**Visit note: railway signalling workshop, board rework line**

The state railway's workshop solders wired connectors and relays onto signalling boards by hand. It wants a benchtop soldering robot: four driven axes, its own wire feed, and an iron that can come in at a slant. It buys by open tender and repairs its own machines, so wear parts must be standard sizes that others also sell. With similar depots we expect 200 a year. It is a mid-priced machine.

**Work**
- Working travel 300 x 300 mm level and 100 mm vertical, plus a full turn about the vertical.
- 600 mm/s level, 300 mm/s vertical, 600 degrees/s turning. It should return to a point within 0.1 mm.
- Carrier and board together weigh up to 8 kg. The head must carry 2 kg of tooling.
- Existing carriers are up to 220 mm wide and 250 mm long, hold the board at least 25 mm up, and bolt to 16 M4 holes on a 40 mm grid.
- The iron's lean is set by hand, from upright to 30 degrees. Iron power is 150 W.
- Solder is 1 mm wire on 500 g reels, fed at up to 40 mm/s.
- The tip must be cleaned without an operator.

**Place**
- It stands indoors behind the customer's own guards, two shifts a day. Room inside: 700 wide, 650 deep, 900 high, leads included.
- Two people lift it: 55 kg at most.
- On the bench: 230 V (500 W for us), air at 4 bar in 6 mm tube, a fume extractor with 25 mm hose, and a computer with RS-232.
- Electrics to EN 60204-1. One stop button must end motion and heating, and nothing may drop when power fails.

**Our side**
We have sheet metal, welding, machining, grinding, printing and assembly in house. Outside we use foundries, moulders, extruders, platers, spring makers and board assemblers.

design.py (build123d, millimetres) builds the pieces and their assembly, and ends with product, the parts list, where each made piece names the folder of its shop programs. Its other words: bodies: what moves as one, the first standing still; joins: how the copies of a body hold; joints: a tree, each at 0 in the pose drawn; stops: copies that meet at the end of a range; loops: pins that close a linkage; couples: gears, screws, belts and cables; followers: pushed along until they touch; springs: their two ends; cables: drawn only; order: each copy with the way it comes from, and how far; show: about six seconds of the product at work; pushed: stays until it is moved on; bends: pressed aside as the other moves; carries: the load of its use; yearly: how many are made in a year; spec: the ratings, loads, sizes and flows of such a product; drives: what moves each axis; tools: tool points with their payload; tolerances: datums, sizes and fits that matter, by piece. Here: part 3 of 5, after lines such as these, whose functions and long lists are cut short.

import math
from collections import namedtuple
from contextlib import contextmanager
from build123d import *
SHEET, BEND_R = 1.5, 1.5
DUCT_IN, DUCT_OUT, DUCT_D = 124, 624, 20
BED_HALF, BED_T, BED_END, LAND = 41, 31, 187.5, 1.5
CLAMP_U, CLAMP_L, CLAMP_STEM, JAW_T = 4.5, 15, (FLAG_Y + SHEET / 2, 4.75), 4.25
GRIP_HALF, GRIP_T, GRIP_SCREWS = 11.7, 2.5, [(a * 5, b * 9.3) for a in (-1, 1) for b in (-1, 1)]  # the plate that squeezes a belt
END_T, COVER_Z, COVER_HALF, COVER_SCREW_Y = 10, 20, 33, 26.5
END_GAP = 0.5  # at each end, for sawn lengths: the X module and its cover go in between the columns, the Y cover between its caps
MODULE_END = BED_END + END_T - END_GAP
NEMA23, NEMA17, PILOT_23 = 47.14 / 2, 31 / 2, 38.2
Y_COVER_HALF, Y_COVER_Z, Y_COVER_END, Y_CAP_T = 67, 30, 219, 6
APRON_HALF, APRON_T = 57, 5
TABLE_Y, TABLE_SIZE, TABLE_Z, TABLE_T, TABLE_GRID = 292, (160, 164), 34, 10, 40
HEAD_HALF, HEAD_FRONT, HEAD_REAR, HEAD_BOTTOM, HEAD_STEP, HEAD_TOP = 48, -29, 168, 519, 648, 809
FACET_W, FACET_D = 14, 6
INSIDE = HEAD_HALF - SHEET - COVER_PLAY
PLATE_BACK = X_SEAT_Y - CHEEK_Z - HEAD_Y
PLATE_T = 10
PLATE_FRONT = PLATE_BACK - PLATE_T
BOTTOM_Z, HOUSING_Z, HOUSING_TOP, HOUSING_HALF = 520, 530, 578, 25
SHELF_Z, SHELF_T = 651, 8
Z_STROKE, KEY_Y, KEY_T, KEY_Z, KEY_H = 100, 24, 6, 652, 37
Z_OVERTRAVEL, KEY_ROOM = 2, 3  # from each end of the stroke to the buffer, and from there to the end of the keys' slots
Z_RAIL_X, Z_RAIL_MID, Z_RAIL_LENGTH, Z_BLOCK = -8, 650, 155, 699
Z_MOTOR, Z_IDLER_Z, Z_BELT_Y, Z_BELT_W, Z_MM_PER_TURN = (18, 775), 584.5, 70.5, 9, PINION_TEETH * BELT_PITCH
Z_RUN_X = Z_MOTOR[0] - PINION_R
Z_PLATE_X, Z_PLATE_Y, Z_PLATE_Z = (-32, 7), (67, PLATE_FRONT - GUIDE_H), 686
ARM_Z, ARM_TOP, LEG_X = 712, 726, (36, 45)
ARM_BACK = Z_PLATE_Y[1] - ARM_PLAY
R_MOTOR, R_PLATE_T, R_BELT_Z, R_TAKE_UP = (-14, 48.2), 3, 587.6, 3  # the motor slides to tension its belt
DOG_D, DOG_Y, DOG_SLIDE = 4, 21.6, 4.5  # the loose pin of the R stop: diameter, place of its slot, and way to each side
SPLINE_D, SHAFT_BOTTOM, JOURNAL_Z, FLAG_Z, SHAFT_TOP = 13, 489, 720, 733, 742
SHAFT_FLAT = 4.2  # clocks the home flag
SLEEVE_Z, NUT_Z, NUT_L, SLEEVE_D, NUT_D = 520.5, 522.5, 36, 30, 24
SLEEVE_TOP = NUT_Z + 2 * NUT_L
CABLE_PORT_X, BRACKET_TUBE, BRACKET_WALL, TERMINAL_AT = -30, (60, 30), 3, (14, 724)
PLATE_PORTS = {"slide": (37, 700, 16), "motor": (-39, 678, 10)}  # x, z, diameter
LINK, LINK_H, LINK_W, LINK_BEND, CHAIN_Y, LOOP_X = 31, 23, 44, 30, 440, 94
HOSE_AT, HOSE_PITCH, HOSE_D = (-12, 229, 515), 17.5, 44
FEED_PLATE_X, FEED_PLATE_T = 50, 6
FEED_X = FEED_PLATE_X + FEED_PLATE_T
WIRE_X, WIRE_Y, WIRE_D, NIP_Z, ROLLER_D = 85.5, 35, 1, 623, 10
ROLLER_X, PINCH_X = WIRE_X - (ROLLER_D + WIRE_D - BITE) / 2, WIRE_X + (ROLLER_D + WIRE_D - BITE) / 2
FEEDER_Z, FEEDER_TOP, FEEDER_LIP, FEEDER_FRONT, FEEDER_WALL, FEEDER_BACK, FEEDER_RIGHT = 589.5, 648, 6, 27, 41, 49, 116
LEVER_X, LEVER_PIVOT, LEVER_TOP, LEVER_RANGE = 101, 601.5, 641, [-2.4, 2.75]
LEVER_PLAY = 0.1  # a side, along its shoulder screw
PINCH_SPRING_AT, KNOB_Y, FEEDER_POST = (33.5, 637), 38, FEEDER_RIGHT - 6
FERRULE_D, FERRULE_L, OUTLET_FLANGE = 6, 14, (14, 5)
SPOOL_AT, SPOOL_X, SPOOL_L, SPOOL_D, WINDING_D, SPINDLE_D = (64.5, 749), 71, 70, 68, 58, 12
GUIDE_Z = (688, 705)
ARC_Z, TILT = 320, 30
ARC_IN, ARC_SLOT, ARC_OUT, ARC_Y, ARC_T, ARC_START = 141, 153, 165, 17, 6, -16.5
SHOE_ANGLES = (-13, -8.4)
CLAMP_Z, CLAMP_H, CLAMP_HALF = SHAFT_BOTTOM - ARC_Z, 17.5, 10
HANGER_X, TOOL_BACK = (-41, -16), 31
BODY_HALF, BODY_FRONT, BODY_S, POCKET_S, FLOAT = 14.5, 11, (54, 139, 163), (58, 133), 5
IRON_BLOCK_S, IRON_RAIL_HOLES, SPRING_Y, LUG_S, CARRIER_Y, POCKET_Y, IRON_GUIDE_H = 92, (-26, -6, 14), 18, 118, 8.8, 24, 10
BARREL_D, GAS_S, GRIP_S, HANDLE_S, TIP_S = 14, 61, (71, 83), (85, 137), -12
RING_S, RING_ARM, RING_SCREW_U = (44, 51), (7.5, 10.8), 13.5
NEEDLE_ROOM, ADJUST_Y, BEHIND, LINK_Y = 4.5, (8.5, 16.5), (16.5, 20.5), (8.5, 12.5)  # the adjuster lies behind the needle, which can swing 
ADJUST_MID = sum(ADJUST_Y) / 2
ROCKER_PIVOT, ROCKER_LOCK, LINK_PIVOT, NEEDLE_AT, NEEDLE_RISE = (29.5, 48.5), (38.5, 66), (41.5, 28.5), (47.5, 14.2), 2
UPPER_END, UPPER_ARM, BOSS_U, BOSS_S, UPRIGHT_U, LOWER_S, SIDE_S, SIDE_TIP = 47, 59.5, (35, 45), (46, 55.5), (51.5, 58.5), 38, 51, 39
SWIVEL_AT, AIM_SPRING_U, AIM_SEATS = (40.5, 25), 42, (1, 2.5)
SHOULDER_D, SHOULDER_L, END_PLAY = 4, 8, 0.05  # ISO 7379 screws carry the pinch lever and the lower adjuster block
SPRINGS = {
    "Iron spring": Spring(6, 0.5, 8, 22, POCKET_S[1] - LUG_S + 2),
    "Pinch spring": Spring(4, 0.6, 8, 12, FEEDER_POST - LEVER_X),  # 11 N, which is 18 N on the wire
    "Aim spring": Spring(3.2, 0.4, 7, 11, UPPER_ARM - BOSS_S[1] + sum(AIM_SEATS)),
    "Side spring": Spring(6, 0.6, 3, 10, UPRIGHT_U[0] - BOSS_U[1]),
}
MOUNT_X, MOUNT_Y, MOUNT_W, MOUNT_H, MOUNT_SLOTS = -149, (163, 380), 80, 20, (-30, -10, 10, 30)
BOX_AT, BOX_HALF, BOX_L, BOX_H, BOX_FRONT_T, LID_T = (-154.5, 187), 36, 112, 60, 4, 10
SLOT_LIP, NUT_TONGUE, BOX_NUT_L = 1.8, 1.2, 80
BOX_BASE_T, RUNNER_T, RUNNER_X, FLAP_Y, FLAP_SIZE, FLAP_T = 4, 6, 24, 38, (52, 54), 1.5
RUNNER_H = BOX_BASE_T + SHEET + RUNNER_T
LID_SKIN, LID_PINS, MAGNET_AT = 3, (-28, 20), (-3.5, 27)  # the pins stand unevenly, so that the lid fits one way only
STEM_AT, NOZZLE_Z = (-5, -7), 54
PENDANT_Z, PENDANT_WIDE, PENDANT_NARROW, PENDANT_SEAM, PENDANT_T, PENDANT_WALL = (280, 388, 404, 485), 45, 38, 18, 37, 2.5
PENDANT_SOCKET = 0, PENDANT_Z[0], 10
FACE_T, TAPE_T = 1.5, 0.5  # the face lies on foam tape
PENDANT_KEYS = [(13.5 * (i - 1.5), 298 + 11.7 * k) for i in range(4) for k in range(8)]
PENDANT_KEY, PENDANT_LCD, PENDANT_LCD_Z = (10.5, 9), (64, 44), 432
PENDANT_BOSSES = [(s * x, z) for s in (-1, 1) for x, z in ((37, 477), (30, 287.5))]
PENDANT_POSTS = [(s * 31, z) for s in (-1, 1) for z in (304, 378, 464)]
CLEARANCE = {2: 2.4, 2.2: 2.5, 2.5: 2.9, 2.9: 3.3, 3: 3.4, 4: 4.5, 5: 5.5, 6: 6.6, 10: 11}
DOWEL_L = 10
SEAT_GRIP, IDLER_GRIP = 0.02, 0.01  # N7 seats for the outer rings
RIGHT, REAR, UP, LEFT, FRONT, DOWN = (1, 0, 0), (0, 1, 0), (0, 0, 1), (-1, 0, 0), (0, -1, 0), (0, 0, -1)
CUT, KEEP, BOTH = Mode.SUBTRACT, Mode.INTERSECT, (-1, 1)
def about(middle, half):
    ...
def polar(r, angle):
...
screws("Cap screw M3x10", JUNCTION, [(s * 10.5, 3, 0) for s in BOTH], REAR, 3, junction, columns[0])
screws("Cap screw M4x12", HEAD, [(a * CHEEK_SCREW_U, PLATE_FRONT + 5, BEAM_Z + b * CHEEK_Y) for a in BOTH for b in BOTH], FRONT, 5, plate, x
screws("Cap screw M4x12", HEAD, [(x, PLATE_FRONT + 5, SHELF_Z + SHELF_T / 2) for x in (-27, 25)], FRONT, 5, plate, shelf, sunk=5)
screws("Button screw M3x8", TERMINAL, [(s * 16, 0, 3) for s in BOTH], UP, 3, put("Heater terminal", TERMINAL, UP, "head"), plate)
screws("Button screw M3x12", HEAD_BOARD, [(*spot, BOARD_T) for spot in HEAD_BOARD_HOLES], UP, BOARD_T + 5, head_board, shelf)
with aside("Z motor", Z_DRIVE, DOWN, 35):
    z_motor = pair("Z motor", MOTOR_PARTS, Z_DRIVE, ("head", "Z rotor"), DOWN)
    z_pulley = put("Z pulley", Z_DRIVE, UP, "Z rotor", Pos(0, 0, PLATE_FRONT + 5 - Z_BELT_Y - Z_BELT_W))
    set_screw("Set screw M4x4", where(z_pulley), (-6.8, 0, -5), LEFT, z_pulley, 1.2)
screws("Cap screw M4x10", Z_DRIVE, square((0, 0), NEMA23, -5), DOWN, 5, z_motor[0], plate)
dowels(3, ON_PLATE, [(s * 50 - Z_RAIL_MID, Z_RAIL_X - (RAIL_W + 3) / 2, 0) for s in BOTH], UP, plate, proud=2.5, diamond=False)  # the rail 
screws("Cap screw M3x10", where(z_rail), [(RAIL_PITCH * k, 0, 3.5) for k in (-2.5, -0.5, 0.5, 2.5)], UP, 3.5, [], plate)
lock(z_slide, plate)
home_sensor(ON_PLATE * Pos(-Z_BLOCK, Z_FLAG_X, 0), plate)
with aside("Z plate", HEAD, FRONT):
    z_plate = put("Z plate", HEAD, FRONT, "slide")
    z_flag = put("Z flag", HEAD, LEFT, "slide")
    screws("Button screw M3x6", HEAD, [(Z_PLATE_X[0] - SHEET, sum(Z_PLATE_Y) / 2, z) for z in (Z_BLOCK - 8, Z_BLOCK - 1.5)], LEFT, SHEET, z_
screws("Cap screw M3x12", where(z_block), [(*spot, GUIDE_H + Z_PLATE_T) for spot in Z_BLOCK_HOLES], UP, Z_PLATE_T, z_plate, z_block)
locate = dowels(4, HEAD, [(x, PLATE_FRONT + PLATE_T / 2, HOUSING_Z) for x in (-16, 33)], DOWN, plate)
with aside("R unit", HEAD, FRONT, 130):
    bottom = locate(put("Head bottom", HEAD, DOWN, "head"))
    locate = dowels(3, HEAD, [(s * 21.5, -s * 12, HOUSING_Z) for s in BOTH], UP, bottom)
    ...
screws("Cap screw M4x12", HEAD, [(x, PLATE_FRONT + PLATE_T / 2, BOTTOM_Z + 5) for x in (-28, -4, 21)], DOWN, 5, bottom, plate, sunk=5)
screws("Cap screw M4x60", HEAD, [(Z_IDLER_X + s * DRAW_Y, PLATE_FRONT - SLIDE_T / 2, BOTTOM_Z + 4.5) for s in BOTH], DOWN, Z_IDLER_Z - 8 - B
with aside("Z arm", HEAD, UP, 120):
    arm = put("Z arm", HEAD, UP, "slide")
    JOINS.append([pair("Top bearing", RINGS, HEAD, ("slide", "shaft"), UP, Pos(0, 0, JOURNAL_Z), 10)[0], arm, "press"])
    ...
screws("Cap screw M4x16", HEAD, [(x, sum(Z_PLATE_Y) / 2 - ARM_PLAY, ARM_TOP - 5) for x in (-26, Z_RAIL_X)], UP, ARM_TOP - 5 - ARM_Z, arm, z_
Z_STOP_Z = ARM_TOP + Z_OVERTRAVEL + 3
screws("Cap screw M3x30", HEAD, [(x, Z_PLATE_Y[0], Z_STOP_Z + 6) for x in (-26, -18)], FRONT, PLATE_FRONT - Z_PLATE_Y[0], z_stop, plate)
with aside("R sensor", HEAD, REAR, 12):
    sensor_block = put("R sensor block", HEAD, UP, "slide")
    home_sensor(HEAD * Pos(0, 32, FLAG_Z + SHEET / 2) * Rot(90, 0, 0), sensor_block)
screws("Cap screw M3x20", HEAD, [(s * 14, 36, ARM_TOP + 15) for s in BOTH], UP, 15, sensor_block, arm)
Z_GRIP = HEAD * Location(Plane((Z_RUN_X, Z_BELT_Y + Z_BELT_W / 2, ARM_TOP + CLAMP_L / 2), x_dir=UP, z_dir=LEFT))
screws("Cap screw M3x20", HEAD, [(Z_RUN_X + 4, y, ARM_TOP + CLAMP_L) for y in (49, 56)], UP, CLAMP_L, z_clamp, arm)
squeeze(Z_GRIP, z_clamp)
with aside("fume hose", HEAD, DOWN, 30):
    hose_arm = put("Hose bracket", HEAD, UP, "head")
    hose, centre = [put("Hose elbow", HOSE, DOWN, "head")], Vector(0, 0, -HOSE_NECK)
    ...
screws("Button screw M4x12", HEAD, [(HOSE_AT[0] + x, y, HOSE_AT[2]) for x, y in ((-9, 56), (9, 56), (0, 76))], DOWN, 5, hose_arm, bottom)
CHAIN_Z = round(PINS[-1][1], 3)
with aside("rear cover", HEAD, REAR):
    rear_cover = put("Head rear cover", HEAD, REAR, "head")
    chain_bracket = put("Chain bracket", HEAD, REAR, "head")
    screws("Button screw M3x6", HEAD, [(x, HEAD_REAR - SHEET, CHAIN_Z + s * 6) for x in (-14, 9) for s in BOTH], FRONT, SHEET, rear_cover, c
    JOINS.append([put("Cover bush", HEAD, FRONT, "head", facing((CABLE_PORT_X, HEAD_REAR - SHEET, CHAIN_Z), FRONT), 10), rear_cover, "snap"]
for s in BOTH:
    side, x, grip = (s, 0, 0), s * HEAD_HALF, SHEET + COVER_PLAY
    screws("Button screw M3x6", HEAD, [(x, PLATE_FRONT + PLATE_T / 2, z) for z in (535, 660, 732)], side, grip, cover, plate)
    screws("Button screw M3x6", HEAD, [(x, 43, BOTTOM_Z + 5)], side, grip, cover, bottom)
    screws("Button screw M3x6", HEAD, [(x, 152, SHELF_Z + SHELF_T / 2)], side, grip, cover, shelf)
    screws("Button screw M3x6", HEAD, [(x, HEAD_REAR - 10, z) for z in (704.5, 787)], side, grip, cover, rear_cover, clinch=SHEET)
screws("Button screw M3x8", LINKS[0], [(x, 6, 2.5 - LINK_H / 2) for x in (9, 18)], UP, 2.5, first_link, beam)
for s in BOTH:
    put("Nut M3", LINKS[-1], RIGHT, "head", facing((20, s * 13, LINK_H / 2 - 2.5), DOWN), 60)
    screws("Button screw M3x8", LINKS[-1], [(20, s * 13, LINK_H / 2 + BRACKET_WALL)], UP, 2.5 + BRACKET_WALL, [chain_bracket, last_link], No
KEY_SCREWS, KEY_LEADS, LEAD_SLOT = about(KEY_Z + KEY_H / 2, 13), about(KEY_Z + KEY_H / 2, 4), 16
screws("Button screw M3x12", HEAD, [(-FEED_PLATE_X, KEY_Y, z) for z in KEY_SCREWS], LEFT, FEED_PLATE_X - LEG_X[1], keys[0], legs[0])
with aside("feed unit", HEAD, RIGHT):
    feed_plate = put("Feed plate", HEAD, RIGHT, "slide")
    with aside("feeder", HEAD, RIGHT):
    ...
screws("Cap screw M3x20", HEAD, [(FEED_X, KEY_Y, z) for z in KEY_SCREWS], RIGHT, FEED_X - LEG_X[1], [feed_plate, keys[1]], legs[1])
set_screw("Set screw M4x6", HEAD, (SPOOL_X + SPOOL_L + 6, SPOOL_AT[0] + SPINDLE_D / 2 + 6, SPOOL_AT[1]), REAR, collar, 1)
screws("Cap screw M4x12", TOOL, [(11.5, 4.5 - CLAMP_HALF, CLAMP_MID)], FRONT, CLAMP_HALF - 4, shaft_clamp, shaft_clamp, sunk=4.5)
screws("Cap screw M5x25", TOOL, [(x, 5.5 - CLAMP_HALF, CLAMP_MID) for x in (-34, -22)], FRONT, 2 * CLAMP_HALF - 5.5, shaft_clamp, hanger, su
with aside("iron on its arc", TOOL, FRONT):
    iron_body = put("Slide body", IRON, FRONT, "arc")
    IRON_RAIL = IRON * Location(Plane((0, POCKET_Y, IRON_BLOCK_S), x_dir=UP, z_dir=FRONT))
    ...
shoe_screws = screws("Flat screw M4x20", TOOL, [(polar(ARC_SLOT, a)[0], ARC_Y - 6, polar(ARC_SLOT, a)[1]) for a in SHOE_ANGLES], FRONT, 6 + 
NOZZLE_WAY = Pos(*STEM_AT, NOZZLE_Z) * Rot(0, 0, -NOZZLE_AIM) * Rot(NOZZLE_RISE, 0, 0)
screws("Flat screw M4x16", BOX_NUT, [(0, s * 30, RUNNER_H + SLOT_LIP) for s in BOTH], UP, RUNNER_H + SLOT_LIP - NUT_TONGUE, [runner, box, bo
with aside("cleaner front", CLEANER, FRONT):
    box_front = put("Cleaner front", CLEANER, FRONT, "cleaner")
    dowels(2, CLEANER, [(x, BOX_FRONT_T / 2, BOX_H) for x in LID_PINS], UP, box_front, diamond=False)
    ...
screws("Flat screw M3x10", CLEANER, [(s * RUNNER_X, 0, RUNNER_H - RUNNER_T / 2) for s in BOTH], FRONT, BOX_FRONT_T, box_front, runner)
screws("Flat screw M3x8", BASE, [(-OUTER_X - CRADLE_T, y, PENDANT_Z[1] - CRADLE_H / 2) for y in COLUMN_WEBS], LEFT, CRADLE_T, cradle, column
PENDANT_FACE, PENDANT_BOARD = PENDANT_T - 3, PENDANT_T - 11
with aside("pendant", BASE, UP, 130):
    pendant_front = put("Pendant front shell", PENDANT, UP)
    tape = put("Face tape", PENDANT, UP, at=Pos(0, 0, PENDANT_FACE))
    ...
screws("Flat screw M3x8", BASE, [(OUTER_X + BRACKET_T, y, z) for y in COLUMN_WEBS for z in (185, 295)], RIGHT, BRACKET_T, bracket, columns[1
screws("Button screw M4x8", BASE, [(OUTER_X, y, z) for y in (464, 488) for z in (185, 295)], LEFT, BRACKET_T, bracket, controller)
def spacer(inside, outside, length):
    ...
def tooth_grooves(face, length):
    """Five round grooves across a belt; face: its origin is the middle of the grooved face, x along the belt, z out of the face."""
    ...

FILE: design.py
def make_table():
    with BuildPart() as part:
        prism("Z", window((0, 0), TABLE_SIZE, 1), (TABLE_Z, TABLE_Z + TABLE_T))
        grid = [hole("tapped", (TABLE_GRID * (i - 1.5), TABLE_GRID * (k - 1.5), TABLE_Z + TABLE_T), UP, 4, TABLE_T) for i in range(4) for k in range(4)]
        edge = [hole("tapped", (TABLE_GRID * i, s * TABLE_SIZE[1] / 2, TABLE_Z + TABLE_T / 2), (0, s, 0), 3, 6) for i in (-1, 0, 1) for s in BOTH]
        drill(part, "Table", *grid, *edge)
    return part.part


def make_y_cap():
    with BuildPart() as part:
        block((Y_COVER_END, Y_COVER_END + Y_CAP_T), about(0, Y_COVER_HALF), (APRON_T + 0.5, Y_COVER_Z))
        block((BED_END, Y_COVER_END), about(0, Y_COVER_HALF - 3), (COVER_Z, Y_COVER_Z - 2))
        drill(part, "Y cap")
    return part.part


Y_COVER_SECTION = mirrored([(Y_COVER_HALF, Y_COVER_Z, 0.5), (Y_COVER_HALF, COVER_Z - 1), (Y_COVER_HALF - 3, COVER_Z - 1), (Y_COVER_HALF - 3, Y_COVER_Z - 2)])
X_COVER_SECTION = mirrored([(COVER_HALF, COVER_Z), (COVER_HALF, COVER_Z + 3, 0.5), *((y + k, COVER_Z + z) for y in (22.3, 19.7) for k, z in ((0.5, 3), (0, 2.5), (-0.5, 3)))])


def make_y_cover():
    with BuildPart() as part:
        prism("X", Y_COVER_SECTION, about(0, Y_COVER_END - END_GAP))
        drill(part, "Y cover")
    return part.part


def make_x_cover():
    with BuildPart() as part:
        prism("X", X_COVER_SECTION, about(0, MODULE_END))
        drill(part, "X cover")
    return part.part


# ---------------------------------------------------------------- pieces: head

HEAD_SKIN = folded(mirrored([(-HEAD_HALF, HEAD_REAR), (-HEAD_HALF, HEAD_FRONT + FACET_D), (FACET_W - HEAD_HALF, HEAD_FRONT)]))


def make_head_cover():
    with BuildPart() as part:
        prism("Z", HEAD_SKIN, (HEAD_BOTTOM, HEAD_TOP))
        step = [(PLATE_BACK, 0), (PLATE_BACK, HEAD_STEP), (HEAD_REAR - 5, HEAD_STEP), (HEAD_REAR - 5, HEAD_STEP + 21), (HEAD_REAR + 1, HEAD_STEP + 21), (HEAD_REAR + 1, 0)]
        prism("X", step, about(0, HEAD_HALF), CUT)
        prism("X", oblong(about(KEY_Y, KEY_T / 2 + 0.5), (KEY_Z - Z_STROKE - Z_OVERTRAVEL - KEY_ROOM, KEY_Z + KEY_H + Z_OVERTRAVEL + KEY_ROOM), 2), about(0, HEAD_HALF), CUT)
        drill(part, "Head cover")
    return part.part


def make_head_top():
    with BuildPart() as part:
        prism("Z", HEAD_SKIN[len(HEAD_SKIN) // 2:], (HEAD_TOP - SHEET, HEAD_TOP))
    return part.part


def make_head_rear_cover():
    with BuildPart() as part:
        prism("Z", folded(mirrored([(INSIDE, HEAD_REAR - 17), (INSIDE, HEAD_REAR)])), (HEAD_STEP + 21, HEAD_TOP - SHEET - 0.2))
        drill(part, "Head rear cover", hole("plain", (CABLE_PORT_X, HEAD_REAR, CHAIN_Z), REAR, DUCT_D, SHEET))
    return part.part


BRACKET_X = 4 - HEAD_HALF, 14
BRACKET_Y, BRACKET_Z = (HEAD_REAR, HEAD_REAR + BRACKET_TUBE[0]), about(CHAIN_Z - LINK_H / 2 - BRACKET_WALL + BRACKET_TUBE[1] / 2, BRACKET_TUBE[1] / 2)


def make_chain_bracket():
    """A length of stock rectangular tube."""
    with BuildPart() as part:
        prism("X", oblong(BRACKET_Y, BRACKET_Z, 0.5), BRACKET_X)
        block(BRACKET_X, *((low + BRACKET_WALL, high - BRACKET_WALL) for low, high in (BRACKET_Y, BRACKET_Z)), CUT)
        drill(part, "Chain bracket", hole("plain", (CABLE_PORT_X, HEAD_REAR, CHAIN_Z), FRONT, DUCT_D + 2, BRACKET_WALL))
    return part.part


def make_head_plate():
    with BuildPart() as part:
        block(about(0, INSIDE), (PLATE_FRONT, PLATE_BACK), (HOUSING_Z, HEAD_TOP - 3))
        block(about(0, INSIDE), (PLATE_FRONT + 5, PLATE_BACK), (Z_MOTOR[1] - 29, HEAD_TOP), CUT)
        rod("Y", Z_MOTOR, PILOT_23, (PLATE_FRONT, PLATE_BACK), CUT)  # NEMA 23 pilot
        drill(part, "Head plate", *(hole("plain", (x, PLATE_FRONT, z), FRONT, d, PLATE_T) for x, z, d in PLATE_PORTS.values()))
    return part.part


def make_head_shelf():
    with BuildPart() as part:
        block(about(0, INSIDE), (PLATE_BACK, HEAD_REAR - 5), (SHELF_Z, SHELF_Z + SHELF_T))
        drill(part, "Head shelf")
    return part.part


def make_head_bottom():
    with BuildPart() as part:
        prism("Z", mirrored([(INSIDE - FACET_W, HEAD_FRONT + 2), (INSIDE, HEAD_FRONT + FACET_D + 2), (INSIDE, PLATE_BACK)]), (BOTTOM_Z, HOUSING_Z))
        rod("Z", (0, 0), 38, (BOTTOM_Z, HOUSING_Z), CUT)
        drill(part, "Head bottom")
    return part.part


def make_r_housing():
    """One bore for both 6806 bearings, which the head's bottom and the motor plate shut in"""
    with BuildPart() as part:
        prism("Z", oblong(about(0, HOUSING_HALF), about(0, HOUSING_HALF), 2), (HOUSING_Z, HOUSING_TOP))
        lead_ins = [hole("sunk", (0, 0, z), way, 43 - SEAT_GRIP, 0.5) for z, way in ((HOUSING_Z, DOWN), (HOUSING_TOP, UP))]
        drill(part, "R housing", hole("reamed", (0, 0, HOUSING_TOP), UP, 42 - SEAT_GRIP, HOUSING_TOP - HOUSING_Z), *lead_ins)
    return part.part


def make_housing_spacer():
    return spacer(39, 41.9, HOUSING_TOP - HOUSING_Z - 14)


def make_r_motor_plate():
    left, right = R_MOTOR[0] - 21.5, R_MOTOR[0] + 21
    with BuildPart() as part:
        h = HOUSING_HALF
        prism("Z", [(-h, -h, 3), (h, -h, 3), (h, h, 3), (right, h, 3), (right, 75.2, 3), (left, 75.2, 3), (left, h, 3), (-h, h - 6, 3)], (HOUSING_TOP, HOUSING_TOP + R_PLATE_T))
        rod("Z", (0, 0), 35, (HOUSING_TOP, HOUSING_TOP + R_PLATE_T), CUT)
        with BuildSketch(across("Z", HOUSING_TOP)):
            with Locations((0, DOG_Y)):
                SlotOverall(2 * DOG_SLIDE + DOG_D, DOG_D + 0.4)
            with Locations(R_MOTOR):
                SlotCenterToCenter(R_TAKE_UP, 22.3, rotation=90)  # NEMA 17 pilot
                with GridLocations(2 * NEMA17, 2 * NEMA17, 2, 2):
                    SlotCenterToCenter(R_TAKE_UP, CLEARANCE[3], rotation=90)
        extrude(amount=R_PLATE_T, mode=CUT)
        drill(part, "R motor plate")
    return part.part


KEY_W, KEYWAY_TO = 3, NUT_D / 2 + 1.6
SLIDING_D, LOW_SEAT_TOP = SLEEVE_D - 0.01, HOUSING_Z + 8  # above the lower bearing the sleeve is a sliding fit


def make_sleeve():
    """Turns in the head and takes both spline nuts; its top is threaded M30 x 1 for the pulley, and the upper bearing slides on its seat"""
    with BuildPart() as part:
        turned([(20, SLEEVE_Z), (33, SLEEVE_Z), (33.6, SLEEVE_Z + 0.3), (33.6, HOUSING_Z), (SLEEVE_D, HOUSING_Z), (SLEEVE_D, LOW_SEAT_TOP), (SLIDING_D, LOW_SEAT_TOP + 1),
                (SLIDING_D, SLEEVE_TOP - 0.7), (SLEEVE_D - 1.4, SLEEVE_TOP), (NUT_D + 0.6, SLEEVE_TOP), (NUT_D + 0.02, SLEEVE_TOP - 0.3), (NUT_D + 0.02, NUT_Z), (20, NUT_Z)])
        block((0, KEYWAY_TO), about(0, KEY_W / 2), (SLEEVE_Z, SLEEVE_TOP), CUT)  # DIN 6885, 3 x 3
    return part.part


def make_z_plate():
    with BuildPart() as part:
        block(Z_PLATE_X, Z_PLATE_Y, (Z_PLATE_Z, ARM_Z))
        drill(part, "Z plate")
    return part.part


def make_z_flag():
    with BuildPart() as part:
        prism("X", oblong((Z_PLATE_Y[0], PLATE_FRONT - 7), (Z_BLOCK - 12, Z_BLOCK + 2.5), 1), (Z_PLATE_X[0] - SHEET, Z_PLATE_X[0]))
        drill(part, "Z flag")
    return part.part

def make_z_arm():
    near, far, reach = KEY_Y - 11, KEY_Y + 11, LEG_X[1] + 1
    with BuildPart() as part:
        prism("Z", [(-19, -19, 15), (19, -19, 15), (19, near, 4.2), (reach, near), (reach, far), (19, far, 4.2), (19, 67.5), (Z_PLATE_X[1], 67.5, 4.2), (Z_PLATE_X[1], ARM_BACK),
                    (Z_PLATE_X[0], ARM_BACK), (Z_PLATE_X[0], far, 4.2), (-reach, far), (-reach, near), (-19, near, 4.2)], (ARM_Z, ARM_TOP))
        rod("Z", (0, 0), 18, (ARM_Z, ARM_TOP), CUT)
        drill(part, "Z arm", hole("reamed", (0, 0, ARM_TOP), UP, 22 - SEAT_GRIP, ARM_TOP - JOURNAL_Z), hole("sunk", (0, 0, ARM_TOP), UP, 22.8, 0.4))  # 6900
    return part.part


def make_bearing_retainer():
    with BuildPart() as part:
        with BuildSketch():
            Circle(18.5)
            Circle(9.75, mode=CUT)
        extrude(amount=2)
        drill(part, "Bearing retainer")
    return part.part


def make_shaft_spacer():
    return spacer(10.1, 13.5, FLAG_Z - ARM_TOP)


def make_r_flag():
    """A half disc: the sensor tells on which side of zero the shaft stands. Just past 180 degrees it tells wrongly: then homing stalls on the R stop, finds no edge, and turns back"""
    with BuildPart() as part:
        with BuildSketch():
            Circle(25.8)
            add(outline(oblong((0, 30), (-30, 30))), mode=KEEP)
            Circle(10)
            Circle(5.1, mode=CUT)
            add(outline(oblong((-4, 4), (SHAFT_FLAT + 0.1, 7))))
        extrude(amount=SHEET)
    return part.part


def make_r_sensor_block():
    with BuildPart() as part:
        block((-18, 18), (32, 40), (ARM_TOP, ARM_TOP + 15))
        drill(part, "R sensor block")
    return part.part


Z_CLAMP_FACE = HEAD.inverse() * Z_GRIP


def make_z_belt_clamp():
    """The belt plate squeezes the belt into its grooves"""
    near, far = about(Z_BELT_Y + Z_BELT_W / 2, GRIP_HALF)
    grooves = tooth_grooves(Z_CLAMP_FACE, 2 * GRIP_HALF)
    with BuildPart() as part:
        prism("Z", [(Z_RUN_X, 45), (Z_RUN_X + 8, 45), (Z_RUN_X + 8, near - 1), (Z_RUN_X + JAW_T, near - 1), (Z_RUN_X + JAW_T, far), (Z_RUN_X, far)], (ARM_TOP, ARM_TOP + CLAMP_L))
        drill(part, "Z belt clamp")
        add(grooves, mode=CUT)
    return part.part


def make_z_stop():
    with BuildPart() as part:
        block((-31, -11), (Z_PLATE_Y[0], PLATE_FRONT), (Z_STOP_Z, Z_STOP_Z + 12))
        drill(part, "Z stop")
    return part.part


def make_z_leg():
    half = (LEG_X[1] - LEG_X[0]) / 2
    with BuildPart() as part:
        block(about(0, half), (-10, 10), (0, ARM_Z - KEY_Z))
        prism("X", window((0, KEY_H / 2), (7, LEAD_SLOT), 3.2), about(0, half), CUT)
        threads = [hole("tapped", (half, 0, z - KEY_Z), RIGHT, 3, 2 * half) for z in KEY_SCREWS]
        HOLES["Z leg"] = {key: h for key, h in HOLES["Z leg"].items() if h.d != 3}  # both legs are tapped right through
        drill(part, "Z leg", *threads)
    return part.part


def make_side_key():
    """Runs in the cover's slot; the right one carries the feed plate."""
    half = (FEED_PLATE_X - LEG_X[1]) / 2
    with BuildPart() as part:
        block(about(0, half), about(0, KEY_T / 2), (0, KEY_H))
        prism("X", window((0, KEY_H / 2), (3.6, LEAD_SLOT), 1.6), about(0, half), CUT)
        block(about(0, half), (0, KEY_T), about(KEY_H / 2, 1.8), CUT)  # the leads are laid in from behind
        drill(part, "Side key")
    return part.part


def make_hose_bracket():
    with BuildPart() as part:
        prism("Z", oblong(about(HOSE_AT[0], 18), (48, HOSE_AT[1] + 18), 4), (HOSE_AT[2], BOTTOM_Z))
        drill(part, "Hose bracket")
    return part.part


# ---------------------------------------------------------------- pieces: spool holder and feeder


def make_feed_plate():
    y, z = SPOOL_AT
    with BuildPart() as part:
        prism("X", [(KEY_Y - 10, FEEDER_Z + 30, 4), (FEEDER_FRONT, FEEDER_Z, 4), (FEEDER_BACK + 6, FEEDER_Z, 4), (FEEDER_BACK + 6, GUIDE_Z[0], 20), (y + 15, z - 10, 10), (y + 15, z + 15, 10), (y - 15, z + 15, 10), (KEY_Y - 10, GUIDE_Z[1] + 5, 10)], (FEED_PLATE_X, FEED_X))
        prism("X", window((KEY_Y, KEY_Z + KEY_H / 2), (7, LEAD_SLOT), 3.2), (FEED_PLATE_X, FEED_X), CUT)
        drill(part, "Feed plate")
    return part.part


LIP_SLOT = window((LEVER_X + 1.5, FEEDER_TOP - FEEDER_LIP / 2), (7, 2.7), 1.3)


def make_feeder_body():
    low, high, post = FEEDER_Z + FEEDER_LIP, FEEDER_TOP - FEEDER_LIP, FEEDER_POST
    with BuildPart() as part:
        prism("Y", [(FEED_X, FEEDER_Z), (FEEDER_RIGHT, FEEDER_Z), (FEEDER_RIGHT, low), (post, low, 3.2), (post, 617, 3.2), (FEEDER_RIGHT - 1, 617), (FEEDER_RIGHT - 1, FEEDER_TOP), (FEED_X, FEEDER_TOP)], (FEEDER_FRONT, FEEDER_BACK))
        prism("Y", [(0, low), (130, low), (130, 617), (post, 617), (post, high, 2.2), (0, high)], (FEEDER_FRONT, FEEDER_WALL), CUT)
        rod("Y", (ROLLER_X, NIP_Z), 22.1, (FEEDER_BACK - 2.5, FEEDER_BACK), CUT)  # NEMA 17 pilot
        prism("Y", LIP_SLOT, (FEEDER_FRONT, FEEDER_FRONT + 3), CUT)
        spare = [hole("tapped", (67.5, FEEDER_FRONT, high + 3), FRONT, 3, 3),  # for a guard
                 *(hole("pointed", spot, FRONT, 2, 2) for spot in ((post + 2.5, FEEDER_FRONT, PINCH_SPRING_AT[1]), (106.5, FEEDER_WALL, low + 2.5), (ROLLER_X, FEEDER_WALL, low + 7)))]
        drill(part, "Feeder body", *spare, hole("plain", (ROLLER_X, FEEDER_WALL, NIP_Z), FRONT, 7, 5.5), hole("plain", (PINCH_X, FEEDER_WALL, NIP_Z), FRONT, 5, 1), hole("pointed", (LEVER_X, KNOB_Y, FEEDER_TOP), UP, 9, FEEDER_LIP),
              hole("plain", (WIRE_X, WIRE_Y, FEEDER_TOP), UP, 6.1, FEEDER_LIP), hole("plain", (WIRE_X, WIRE_Y, FEEDER_Z), DOWN, 10.1, FEEDER_LIP))
    return part.part


def make_pinch_lever():
    """Its spring presses the pinch bearing on the wire; the knob draws it back for threading."""
    front, back, right = 30, FEEDER_WALL - LEVER_PLAY, LEVER_X + 5
    with BuildPart() as part:
        prism("Y", oblong((LEVER_X - 4.5, right), (LEVER_PIVOT - 4.5, LEVER_TOP), 1), (front, back))
        prism("Y", oblong((PINCH_X - 4, LEVER_X), about(NIP_Z, 4), 2), (WIRE_Y + 2.5, back))
        rod("Y", (PINCH_X, NIP_Z), 5, (WIRE_Y + 2, back))
        pivot, knob = (LEVER_X, front, LEVER_PIVOT), (LEVER_X, KNOB_Y, LEVER_TOP)
        drill(part, "Pinch lever", hole("reamed", pivot, FRONT, SHOULDER_D, back - front), hole("plain", pivot, FRONT, 7.3, FEEDER_WALL - SHOULDER_L + LEVER_PLAY - front),
              hole("plain", knob, UP, 3.1, 1.2), hole("tapped", (*knob[:2], LEVER_TOP - 1.2), UP, 3, 4.8), hole("pointed", (right, *PINCH_SPRING_AT), RIGHT, 4.3, right - LEVER_X),
              *(hole("pointed", (LEVER_X + 0.5, front, z), FRONT, 2, 1) for z in (617.5, 632.5)))
    return part.part


def make_lever_knob():
    """Its shoulder seats on the lever, and its neck swings in the feeder's top."""
    neck = FEEDER_TOP + 0.5 - LEVER_TOP
    with BuildPart() as part:
        turned([(0, -6), (2.4, -6), (3, -5.7), (3, 0), (4.5, 0), (4.5, neck), (8, neck), (8, neck + 8), (7, neck + 8.5), (0, neck + 8.5)])
    return part.part


def make_inlet_guide():
    with BuildPart() as part:
        turned([(1.6, NIP_Z + 6), (2.6, NIP_Z + 6), (6, NIP_Z + 13), (6, FEEDER_TOP), (8, FEEDER_TOP), (8, FEEDER_TOP + 1.5), (3, FEEDER_TOP + 1.5), (3, NIP_Z + 16), (1.6, NIP_Z + 15.6)])
    return part.part


def make_outlet_guide():
    """The feed tube's ferrule goes up its wide bore, and the set screw in its flange enters the ferrule's groove."""
    flange, low, seat = OUTLET_FLANGE[0], FEEDER_Z - OUTLET_FLANGE[1], FERRULE_D + 0.1
    with BuildPart() as part:
        turned([(seat, low), (flange, low), (flange, FEEDER_Z), (10, FEEDER_Z), (10, NIP_Z - 11), (7, NIP_Z - 11), (7, NIP_Z - 7.5), (4, NIP_Z - 6), (1.6, NIP_Z - 6), (1.6, NIP_Z - 14), (3.6, NIP_Z - 14.6),
                (3.6, low + FERRULE_L + 0.75), (seat, low + FERRULE_L)])
        drill(part, "Outlet guide")
    return part.part


def make_wire_guide_block():
    with BuildPart() as part:
        block((FEED_X, WIRE_X + 10), (WIRE_Y - 6, WIRE_Y + 8), GUIDE_Z)
        rows = GUIDE_Z[0] + 4, GUIDE_Z[1] - 4
        for z in rows:
            prism("Y", window((WIRE_X + 5.5, z), (6, 2.7), 1.3), (WIRE_Y - 6, WIRE_Y - 4), CUT)
        spare = [hole("tapped", (WIRE_X - 11, WIRE_Y - 6, z), FRONT, 2, 2) for z in rows]
        drill(part, "Wire guide block", hole("plain", (WIRE_X, WIRE_Y, GUIDE_Z[1]), UP, 3, GUIDE_Z[1] - GUIDE_Z[0]), *spare)
    return part.part


SPINDLE_L, SPINDLE_TAP = SPOOL_X - FEED_X + SPOOL_L + 16, 13


def make_spindle():
    shoulder = SPOOL_X - FEED_X - 0.2
    with BuildPart() as part:
        turned([(6, 0), (20, 0), (20, shoulder), (SPINDLE_D, shoulder), (SPINDLE_D, SPINDLE_L - 0.5), (SPINDLE_D - 1, SPINDLE_L), (0, SPINDLE_L), (0, SPINDLE_TAP + 4), (5, SPINDLE_TAP + 2.5), (5, SPINDLE_TAP), (6, SPINDLE_TAP)])
    return part.part


def make_spool_collar():
    with BuildPart() as part:
        turned([(SPINDLE_D + 0.1, 0), (28, 0), (28, 2), (26, 2), (26, 12.5), (21, 15), (SPINDLE_D + 0.1, 15)])
        drill(part, "Spool collar")
    return part.part


# ---------------------------------------------------------------- pieces: shaft clamp, arc and iron holder

CLAMP_END = 18


def make_shaft_clamp():
    with BuildPart() as part:
        prism("Z", oblong((-45, CLAMP_END), about(0, CLAMP_HALF), 1), (CLAMP_Z, CLAMP_Z + CLAMP_H))
        block((0, CLAMP_END), (-0.5, 0.5), (CLAMP_Z, CLAMP_Z + CLAMP_H), CUT)
        top = (0, 0, CLAMP_Z + CLAMP_H)
        drill(part, "Shaft clamp", hole("reamed", top, UP, SPLINE_D, CLAMP_H), hole("sunk", top, UP, SPLINE_D + 1, 0.5))
    return part.part


def make_arc_hanger():
    """The arc plate slides in its curved channel."""
    with BuildPart() as part:
        block(HANGER_X, (ARC_Y + 0.2, TOOL_BACK), (ARC_IN - 20, CLAMP_Z))
        block(HANGER_X, (CLAMP_HALF, TOOL_BACK), (CLAMP_Z, CLAMP_Z + CLAMP_H))
        rod("Y", (0, 0), 2 * (ARC_IN - 3.5), (0, TOOL_BACK), CUT)
        with BuildSketch(across("Y", ARC_Y + ARC_T)):
            Circle(ARC_OUT + 0.08)
            Circle(ARC_IN - 0.08, mode=CUT)
        extrude(amount=ARC_T, mode=CUT)
        drill(part, "Arc hanger")
    return part.part


def make_arc_plate():
    end = [tuple(point(Rot(0, TILT, 0), (16, 0, s))[::2]) for s in (200, 100)]
    with BuildPart() as part:
        with BuildSketch(across("Y", ARC_Y + ARC_T)):
            Circle(ARC_OUT)
            Circle(ARC_IN, mode=CUT)
            add(outline([polar(100, ARC_START), polar(220, ARC_START), *end]), mode=KEEP)
            start = SHOE_ANGLES[0] + 0.09
            SlotArc(Edge.make_three_point_arc(*(polar(ARC_SLOT, a) for a in (start, 0, 23.7))), CLEARANCE[4], mode=CUT)
        extrude(amount=ARC_T)
        drill(part, "Arc plate")
    return part.part


def make_arc_shoe():
    with BuildPart() as part:
        with BuildSketch(across("Y", ARC_Y)):
            Circle(ARC_OUT - 1)
            Circle(ARC_IN + 1, mode=CUT)
            add(outline(oblong((HANGER_X[0] + 0.5, HANGER_X[1]), (0, ARC_OUT))), mode=KEEP)
        extrude(amount=6)
        drill(part, "Arc shoe")
    return part.part


def make_slide_body():
    with BuildPart() as part:
        block(about(0, BODY_HALF), (BODY_FRONT, TOOL_BACK), BODY_S[:2])
        block(about(0, BODY_HALF), (ARC_Y + ARC_T, TOOL_BACK), BODY_S[1:])
        prism("Y", oblong((-12.7, 12.7), POCKET_S, 2.7), (BODY_FRONT, POCKET_Y), CUT)
        drill(part, "Slide body")
    return part.part


def make_iron_carrier():
    """Rides on the small guide; the ends of its boss stop it in the body's pocket."""
    span = POCKET_S[0], POCKET_S[1] - FLOAT
    with BuildPart() as part:
        prism("Y", oblong(about(0, BODY_HALF), span, 1), (CARRIER_Y, BODY_FRONT - 0.2))
        prism("Y", oblong((-12.3, 12.3), span, 3), (CARRIER_Y, POCKET_Y - IRON_GUIDE_H))
        block((-6, 6), (POCKET_Y - IRON_GUIDE_H, POCKET_Y - 1.5), (LUG_S - 6, LUG_S))
        block(about(0, BODY_HALF), (0.3, CARRIER_Y), GRIP_S)
        rod("Z", (0, 0), BARREL_D, GRIP_S, CUT)
        drill(part, "Iron carrier", hole("plain", (0, SPRING_Y, LUG_S), UP, 6.5, 2))
    return part.part


def coil(piece):
    spring = SPRINGS[piece]
    return spacer(spring.d - 2 * spring.wire, spring.d, spring.fitted)


def make_iron_spring():
    return coil("Iron spring")


def make_pinch_spring():
    return coil("Pinch spring")


def make_aim_spring():
    return coil("Aim spring")


def make_side_spring():
    return coil("Side spring")


def make_iron_cap():
    with BuildPart() as part:
        prism("Z", mirrored([(BODY_HALF, -0.3), (BODY_HALF, -10)]), GRIP_S)
        rod("Z", (0, 0), BARREL_D, GRIP_S, CUT)
        drill(part, "Iron cap")
    return part.part


# ---------------------------------------------------------------- pieces: iron; the nut draws sleeve, tip, heater and insulator against the barrel

SLEEVE_BORE, INSULATOR_S, NOSE_S, HEATER_END, BARREL_TOP, FINE = 10.5, 24, 31, 128, 99, 1  # both ends of the barrel are M14 x 1
SPIGOT_D, SPIGOT_L = 12, 4  # both ends of the barrel: gas leaves by the lower one, and the handle seats on the upper
GAS_D, OUTLET_D, OUTLET_R, OUTLETS = 2, 1.2, 4.6, 6
IRON_SOCKET_D, IRON_SOCKET_L, HANDLE_SEAM, HANDLE_BORE = 9, 16, 108, 10


def make_tip_sleeve():
    """Its thin wall, and the air between it and the tip, keep the heat from the barrel"""
    with BuildPart() as part:
        turned([(6.7, 0), (10, 0), (11.5, 1), (11.5, 27), (12.8, 27), (12.8, 30), (SLEEVE_BORE, 30), (SLEEVE_BORE, 2), (6.7, 2)])
        drill(part, "Tip sleeve", *(hole("plain", (*polar(OUTLET_R, 360 * k / OUTLETS), 0), DOWN, OUTLET_D, 2) for k in range(OUTLETS)))  # nitrogen outlets, past the tip's shoulder
    return part.part


def make_sleeve_nut():
    with BuildPart() as part:
        turned([(11.7, 23), (14.4, 23), (15, 23.3), (15, 28), (18, 28), (19, 28.5), (19, 40.5), (18, 41), (BARREL_D, 41), (BARREL_D, 29.5), (13, 29.5), (13, 27), (11.7, 27)])
    return part.part


def make_iron_barrel():
    low, high = NOSE_S + SPIGOT_L, BARREL_TOP - SPIGOT_L
    with BuildPart() as part:
        turned([(8, NOSE_S), (SPIGOT_D, NOSE_S), (SPIGOT_D, low), (BARREL_D, low + 1), (BARREL_D, high - 1), (SPIGOT_D, high), (SPIGOT_D, BARREL_TOP), (8, BARREL_TOP)])
        outlets = [hole("plain", (s * SPIGOT_D / 2, 0, NOSE_S + SPIGOT_L / 2), (s, 0, 0), GAS_D, 2.5) for s in BOTH]  # into the nut, and from there down the tip sleeve
        drill(part, "Iron barrel", hole("plain", (BARREL_D / 2, 0, GAS_S), RIGHT, GAS_D, 3.5), *outlets)  # nitrogen inlet
    return part.part


def make_iron_handle():
    low, top = HANDLE_S
    with BuildPart() as part:
        seam = [(17, HANDLE_SEAM), (16.4, HANDLE_SEAM), (16.4, HANDLE_SEAM + 0.5), (17, HANDLE_SEAM + 0.5)]
        turned([(BARREL_D, low), (16.4, low), (17, low + 0.3), *seam, (17, top - 7), (15, top - 6), (12, top - 6), (12, top - 0.5), (11, top), (IRON_SOCKET_D, top), (IRON_SOCKET_D, top - 10.5), (HANDLE_BORE, top - 10.8),
                (HANDLE_BORE, BARREL_TOP), (13, BARREL_TOP), (13, BARREL_TOP - 2), (BARREL_D, BARREL_TOP - 2)])
    return part.part


def make_gas_collar():
    with BuildPart() as part:
        prism("Z", [(-9, -5), (-4.5, -10), (6, -10), (10.5, -5), (10.5, 5), (6, 8.4), (-4.5, 8.4), (-9, 5)], (GAS_S - 5, GAS_S + 9))
        drill(part, "Gas collar", hole("plain", (0, 0, GAS_S + 9), UP, BARREL_D + 0.1, 14))
    return part.part


# ---------------------------------------------------------------- pieces: needle adjuster


def make_adjuster_ring():
    """Stainless, so that its arm passes little of the barrel's heat to the knobs; the needle is aimed with the iron switched off."""
    with BuildPart() as part:
        rod("Z", (0, 0), 18, RING_S)
        prism("Z", [(-4, RING_ARM[0]), (8, 2), (8, RING_ARM[0], 1.4), (17, RING_ARM[0]), (17, RING_ARM[1]), (-1, RING_ARM[1])], RING_S)
        block((-BARREL_D / 2 - 5, 0), (-4, 4), RING_S)
        drill(part, "Adjuster ring", hole("plain", (0, 0, RING_S[1]), UP, BARREL_D + 0.1, RING_S[1] - RING_S[0]))
    return part.part


def make_upper_adjuster_block():
    """Its thumbscrew pushes the shank of the upper knob, and so swings the rocker against the aim spring."""
    with BuildPart() as part:
        prism("Y", [(17, RING_S[0]), (34, RING_S[0]), (34, UPPER_ARM, 2.2), (UPPER_END, UPPER_ARM), (UPPER_END, 71), (22, 71), (22, RING_S[1], 2.2), (17, RING_S[1])], ADJUST_Y)
        block((17, 22), (NEEDLE_ROOM, ADJUST_Y[0]), RING_S)
        block((9.5, 17), (NEEDLE_ROOM, RING_ARM[0]), RING_S)
        knobs = [hole(kind, (u, ADJUST_Y[0], s), FRONT, d, ADJUST_Y[1] - ADJUST_Y[0]) for kind, (u, s), d in (("reamed", ROCKER_PIVOT, 3.05), ("plain", ROCKER_LOCK, 4.5))]
        drill(part, "Upper adjuster block", *knobs, hole("tapped", (UPPER_END, ADJUST_MID, ROCKER_LOCK[1]), RIGHT, 3, 7), hole("pointed", (AIM_SPRING_U, ADJUST_MID, UPPER_ARM), DOWN, 3.5, AIM_SEATS[1]))
    return part.part

def make_adjuster_rocker():
    low, high = BOSS_S
    with BuildPart() as part:
        prism("Y", [(25, 44, 2), (BOSS_U[0], low), (BOSS_U[1], low), (BOSS_U[1], high), (43, 70, 2), (34, 70, 2), (25, 53, 2)], BEHIND)
        block(BOSS_U, ADJUST_Y, BOSS_S)
        block(BOSS_U, (BEHIND[1], SWIVEL_AT[1] + 4.5), (low, low + SHOULDER_L - 2 * END_PLAY))
        drill(part, "Adjuster rocker", *(hole("tapped", (u, BEHIND[0], s), FRONT, 3, 4) for u, s in (ROCKER_PIVOT, ROCKER_LOCK)), hole("reamed", (*SWIVEL_AT, low), DOWN, SHOULDER_D, SHOULDER_L),
              hole("tapped", (BOSS_U[1], ADJUST_MID, SIDE_S), RIGHT, 3, 8), hole("pointed", (AIM_SPRING_U, ADJUST_MID, high), UP, 3.5, AIM_SEATS[0]))
    return part.part


def make_lower_adjuster_block():
    """Swivels under the rocker: the side spring holds its upright against the collar of the side thumbscrew."""
    (u, s), top = LINK_PIVOT, BOSS_S[0] - END_PLAY
    left, right = about(u, 4.5)
    with BuildPart() as part:
        prism("Y", [(left, LOWER_S), (UPRIGHT_U[1], LOWER_S), (UPRIGHT_U[1], 55), (UPRIGHT_U[0], 55), (UPRIGHT_U[0], top, 2.6), (left, top)], ADJUST_Y)
        prism("Y", [(left, s), (right, s), (right, LOWER_S, 2.6), (UPRIGHT_U[0], LOWER_S), (UPRIGHT_U[0], top), (left, top)], (LINK_Y[1], ADJUST_Y[1]))
        prism("Y", [(left, s - 4.5, 4), (right, s - 4.5, 4), (right, top), (left, top)], (LINK_Y[1], BEHIND[1]))
        block((left, right), (BEHIND[1], SWIVEL_AT[1] + 4.5), (LOWER_S, top))
        drill(part, "Lower adjuster block", hole("plain", (u, LINK_Y[1], s), FRONT, CLEARANCE[3], 3), hole("tapped", (u, LINK_Y[1] + 3, s), FRONT, 3, 5),
              hole("plain", (UPRIGHT_U[1], ADJUST_MID, SIDE_S), RIGHT, 4.5, UPRIGHT_U[1] - UPRIGHT_U[0]))
    return part.part


def make_needle_link():
    with BuildPart() as part:
        with BuildSketch(across("Y", LINK_Y[1])):
            SlotCenterPoint(tuple((a + b) / 2 for a, b in zip(LINK_PIVOT, NEEDLE_AT)), NEEDLE_AT, 9)
        extrude(amount=LINK_Y[1] - LINK_Y[0])
        drill(part, "Needle link", *(hole("plain", (u, LINK_Y[0], s), FRONT, 3.2, LINK_Y[1] - LINK_Y[0]) for u, s in (LINK_PIVOT, NEEDLE_AT)))
    return part.part


HOLDER_END = -LINK_Y[1] - 3


def make_needle_holder():
    with BuildPart() as part:
        turned([(0, HOLDER_END), (2.4, HOLDER_END), (3, HOLDER_END + 0.3), (3, -LINK_Y[0]), (8, -LINK_Y[0]), (8, 6.7), (7.4, 7), (0, 7)])
        HOLES["Needle holder"] = {}  # its set screw ends in the cross hole
        drill(part, "Needle holder", hole("plain", (0, 4, 0), REAR, 3.1, 8), hole("tapped", (0, 0, 7), UP, 3, 6))
    return part.part


def make_lock_knob():
    with BuildPart() as part:
        turned([(0, -12), (2.4, -12), (3, -11.7), (3, 0), (8, 0), (8, 3.6), (7.2, 4), (0, 4)])
    return part.part


AIM_SHANK, SIDE_SHANK = 9, UPRIGHT_U[1] - SIDE_TIP
THUMB_D, THUMB_NECK, THUMB_L = 6, (4.5, 8.5), 17  # from the collar's face


def thumbscrew(shank):
    near, far, top = (shank + z for z in (*THUMB_NECK, THUMB_L))
    with BuildPart() as part:
        turned([(0, 0), (2.4, 0), (3, 0.3), (3, shank), (THUMB_D, shank), (THUMB_D, near), (3, near), (3, far), (THUMB_D, far), (THUMB_D, top - 0.4), (THUMB_D - 0.8, top), (0, top)])
    return part.part


def make_thumbscrew():
    return thumbscrew(AIM_SHANK)


def make_side_thumbscrew():
    return thumbscrew(SIDE_SHANK)


# ---------------------------------------------------------------- pieces: cleaner

T_SLOT = mirrored([(-3.1, 0), (-3.1, SLOT_LIP), (-5.5, SLOT_LIP), (-5.5, 3.5), (-2.8, 6)])  # along the face, into it
MOUNT_SECTION = mirrored([(MOUNT_W / 2, 0), *((MOUNT_W / 2 - deep, MOUNT_H / 2 + u) for u, deep in T_SLOT), (MOUNT_W / 2, MOUNT_H), *((x - u, MOUNT_H - deep) for x in MOUNT_SLOTS[:1:-1] for u, deep in T_SLOT)])
MOUNT_CORES, MOUNT_CORE_D = [(s * 20, 8) for s in BOTH], 8


def make_cleaner_mount():
    with BuildPart() as part:
        prism("Y", MOUNT_SECTION, MOUNT_Y)
        rods("Y", MOUNT_CORES, MOUNT_CORE_D, MOUNT_Y, CUT)
        drill(part, "Cleaner mount")
    return part.part


def make_mount_stop():
    with BuildPart() as part:
        prism("X", oblong((STOP_SCREWS[0] - 11, STOP_SCREWS[1] + 11), (0, MOUNT_H), 1), (-MOUNT_W / 2 - 5, -MOUNT_W / 2))
        drill(part, "Mount stop")
    return part.part


def make_cleaner_base():
    with BuildPart() as part:
        prism("Z", oblong(about(0, BOX_HALF), (BOX_FRONT_T, BOX_L), 0.5), (0, BOX_BASE_T))
        drill(part, "Cleaner base")
    return part.part


def make_cleaner_box():
    with BuildPart() as part:
        prism("Y", folded(mirrored([(-BOX_HALF, BOX_H), (-BOX_HALF, BOX_BASE_T)])), (BOX_FRONT_T, BOX_L))
        drill(part, "Cleaner box")
    return part.part


def make_drawer_runner():
    """A length of flat bar, which also takes the screws of the front"""
    with BuildPart() as part:
        block(about(0, 30), (BOX_FRONT_T, BOX_L), (RUNNER_H - RUNNER_T, RUNNER_H))
        drill(part, "Drawer runner")
    return part.part


def make_cleaner_front():
    with BuildPart() as part:
        prism("Y", oblong(about(0, BOX_HALF), (0, BOX_H), 0.5), (0, BOX_FRONT_T))
        prism("Y", oblong(about(STEM_AT[0] + 1.5, 2.5), (NOZZLE_Z - 10, BOX_H + 5), 2.4), (0, BOX_FRONT_T), CUT)
        drill(part, "Cleaner front", hole("plain", (MAGNET_AT[0], BOX_FRONT_T, MAGNET_AT[1]), REAR, 6.2, BOX_FRONT_T))
    return part.part


def make_cleaner_lid():
    """Hollow, so that the jet meets the tip just under the flap. Two pins and two lips keep it in place."""
    top, lip = BOX_H + LID_T, BOX_HALF - SHEET - 0.4
    with BuildPart() as part:
        prism("Z", oblong(about(0, BOX_HALF + 1.5), (-1.5, BOX_L + 1.5), 1), (BOX_H, top))
        for s in BOTH:
            block((s * (lip - 2.5), s * lip), (BOX_FRONT_T + 8, BOX_L - 10), (BOX_H - 3, BOX_H))
        prism("Z", oblong(about(0, lip - 2.5), (BOX_FRONT_T + 1, BOX_L - 2), 5.5), (BOX_H, top - LID_SKIN), CUT)
        prism("Z", window((0, FLAP_Y), FLAP_SIZE, 8), (top - FLAP_T, top), CUT)
        prism("Z", window((0, FLAP_Y), [v - 8 for v in FLAP_SIZE], 6.5), (BOX_H, top), CUT)
        rod("Z", (0, -3), 5.5, (BOX_H, top), CUT)  # finger notch
        drill(part, "Cleaner lid", *(hole("plain", (x, BOX_FRONT_T / 2, BOX_H), DOWN, 2.4, DOWEL_L / 2 + 0.5) for x in LID_PINS))
    return part.part


def make_entry_flap():
    with BuildPart() as part:
        with BuildSketch():
            RectangleRounded(FLAP_SIZE[0] - 0.4, FLAP_SIZE[1] - 0.4, 7.8)
            for turn, length in ((0, 30), (90, 44)):
                SlotOverall(length, 1.5, rotation=turn, mode=CUT)
        extrude(amount=FLAP_T)
    return part.part


def make_waste_drawer():
    """Magnetic stainless steel. Its rear wall shuts the whole end of the box, and is bent out for a grip"""
    half, t, gap, rim = BOX_HALF - SHEET - 0.5, 1, 2.5, 34
    rear, top = BOX_L + t + 0.3, BOX_H - t - 0.5
    with BuildPart() as part:
        prism("Y", folded([(-half, rim), (-half, RUNNER_H), (half, RUNNER_H), (half, rim)], t, t), (BOX_FRONT_T + gap, rear - gap))
        prism("X", folded([(BOX_FRONT_T, rim), (BOX_FRONT_T, RUNNER_H), (rear, RUNNER_H), (rear, rim)], t, t), about(0, half - gap))
        prism("X", folded([(rear, RUNNER_H + 4), (rear, top), (rear + 10, top)], t, t), about(0, BOX_HALF))
    return part.part


def make_nozzle_bracket():
    x, y = STEM_AT
    with BuildPart() as part:
        block((-18, 12), (y, 0), (22, 40))
        block(about(x, 4), (y - 6, y), (22, 40))
        drill(part, "Nozzle bracket", hole("plain", (x, y, 40), UP, 5.1, 18), hole("tapped", (x, y - 6, 31), FRONT, 3, 3.5))
    return part.part


def make_stem_knob():
    with BuildPart() as part:
        turned([(0, 0), (2.4, 0), (3, 0.3), (3, 6), (10, 6), (10, 9.5), (9, 10), (2.5, 10), (2.5, 8), (0, 7.25)])
    return part.part


def make_nozzle_head():
    (x, y), aim = STEM_AT, Vector(heading(NOZZLE_WAY, REAR))
    with BuildPart() as part:
        block(about(x, 4.5), (y - 5, -0.5), (40, NOZZLE_Z + 4.5))
        HOLES["Nozzle head"] = {}  # its set screw ends in the stem's bore
        drill(part, "Nozzle head", hole("plain", (x, y, 40), DOWN, 5.1, 7), hole("tapped", (x, y - 5, 44), FRONT, 3, 2.5), hole("pointed", (x, y - 5, NOZZLE_Z), FRONT, 2.5, 0.6),
              hole("tapped", (x + 4.5, y, NOZZLE_Z), RIGHT, 5, 9), hole("reamed", Vector(x, y, NOZZLE_Z) + aim * 7, aim, 3, 7))
    return part.part


def make_air_nozzle():
    with BuildPart() as part:
        turned([(1.6, 0), (2.6, 0), (3.03, 0.4), (3.03, 10), (2.2, 12), (1.6, 12)])
    return part.part


# ---------------------------------------------------------------- pieces: pendant and brackets


def pendant_outline(inset=0):
    low, waist, chest, top = PENDANT_Z
    narrow, wide = PENDANT_NARROW - inset, PENDANT_WIDE - inset
    shoulder = [] if inset else [(narrow + 1.5, waist)]
    return mirrored([(narrow, low + inset, 8 - inset), (narrow, waist), *shoulder, (wide, chest + inset / 3), (wide, top - inset, 8 - inset)])


def face_outline(play=0):
    low, waist, chest, top = PENDANT_Z
    narrow, wide = PENDANT_NARROW - 4 + play, PENDANT_WIDE - 4 + play
    return mirrored([(24 + play, low - play), (24 + play, low + 6 - play), (narrow, low + 6 - play, 3), (narrow, waist + 1), (wide, chest + 1), (wide, top - 7 + play, 3), (31 + play, top - 7 + play), (31 + play, top + play)])


KEYPAD_MID = sum(z for x, z in PENDANT_KEYS) / len(PENDANT_KEYS)
PENDANT_WINDOWS = window((0, KEYPAD_MID), (52.5, 92.5), 1), window((0, PENDANT_LCD_Z), [v + 0.6 for v in PENDANT_LCD], 0.5)


def make_pendant_rear_shell():
    with BuildPart() as part:
        prism("Z", pendant_outline(), (0, PENDANT_SEAM))
        chamfer(part.faces().sort_by(Axis.Z)[0].edges(), 1.2)
        prism("Z", pendant_outline(PENDANT_WALL), (PENDANT_WALL, PENDANT_SEAM), CUT)
        rods("Z", PENDANT_BOSSES, 11.5, (1.5, PENDANT_SEAM))
        rods("Z", PENDANT_BOSSES, 6.2, (0, PENDANT_SEAM - 2.5), CUT)
        rod("Y", PENDANT_SOCKET[::2], 8.3, about(PENDANT_Z[0], 4), CUT)
        drill(part, "Pendant rear shell")
    return part.part


def make_pendant_front_shell():
    with BuildPart() as part:
        prism("Z", pendant_outline(), (PENDANT_SEAM, PENDANT_T))
        chamfer(part.faces().sort_by(Axis.Z)[-1].edges(), 1.2)
        chamfer(part.faces().sort_by(Axis.Z)[0].edges(), 0.6)  # the seam
        prism("Z", pendant_outline(PENDANT_WALL), (PENDANT_SEAM, PENDANT_FACE - 2), CUT)
        rods("Z", PENDANT_BOSSES, 7, (PENDANT_SEAM, PENDANT_FACE - 2))
        rods("Z", PENDANT_POSTS, 5.5, (PENDANT_BOARD, PENDANT_FACE - 2))
        prism("Z", face_outline(0.25), (PENDANT_FACE, PENDANT_T), CUT)
        for opening in PENDANT_WINDOWS:
            prism("Z", opening, (PENDANT_FACE - 2, PENDANT_T), CUT)
        drill(part, "Pendant front shell")
    return part.part


def face_layer(t, inset=0):
    with BuildPart() as part:
        prism("Z", face_outline(-inset), (0, t))
        for opening in PENDANT_WINDOWS:
            prism("Z", opening, (0, t), CUT)
    return part.part


def make_pendant_face():
    return face_layer(FACE_T)


def make_face_tape():
    return face_layer(TAPE_T, inset=0.5)


def make_pendant_display_frame():
    with BuildPart() as part:
        prism("Z", mirrored([(33, 397, 3), (38, 408), (38, 474, 3)]), (0, 1))
        prism("Z", PENDANT_WINDOWS[1], (0, 1), CUT)
    return part.part


def make_pendant_key_frame():
    with BuildPart() as part:
        with BuildSketch():
            add(outline(window((0, KEYPAD_MID), (60, 99), 3)))
            with Locations(PENDANT_KEYS):
                RectangleRounded(PENDANT_KEY[0] + 0.5, PENDANT_KEY[1] + 0.5, 1.25, mode=CUT)
        extrude(amount=1)
    return part.part
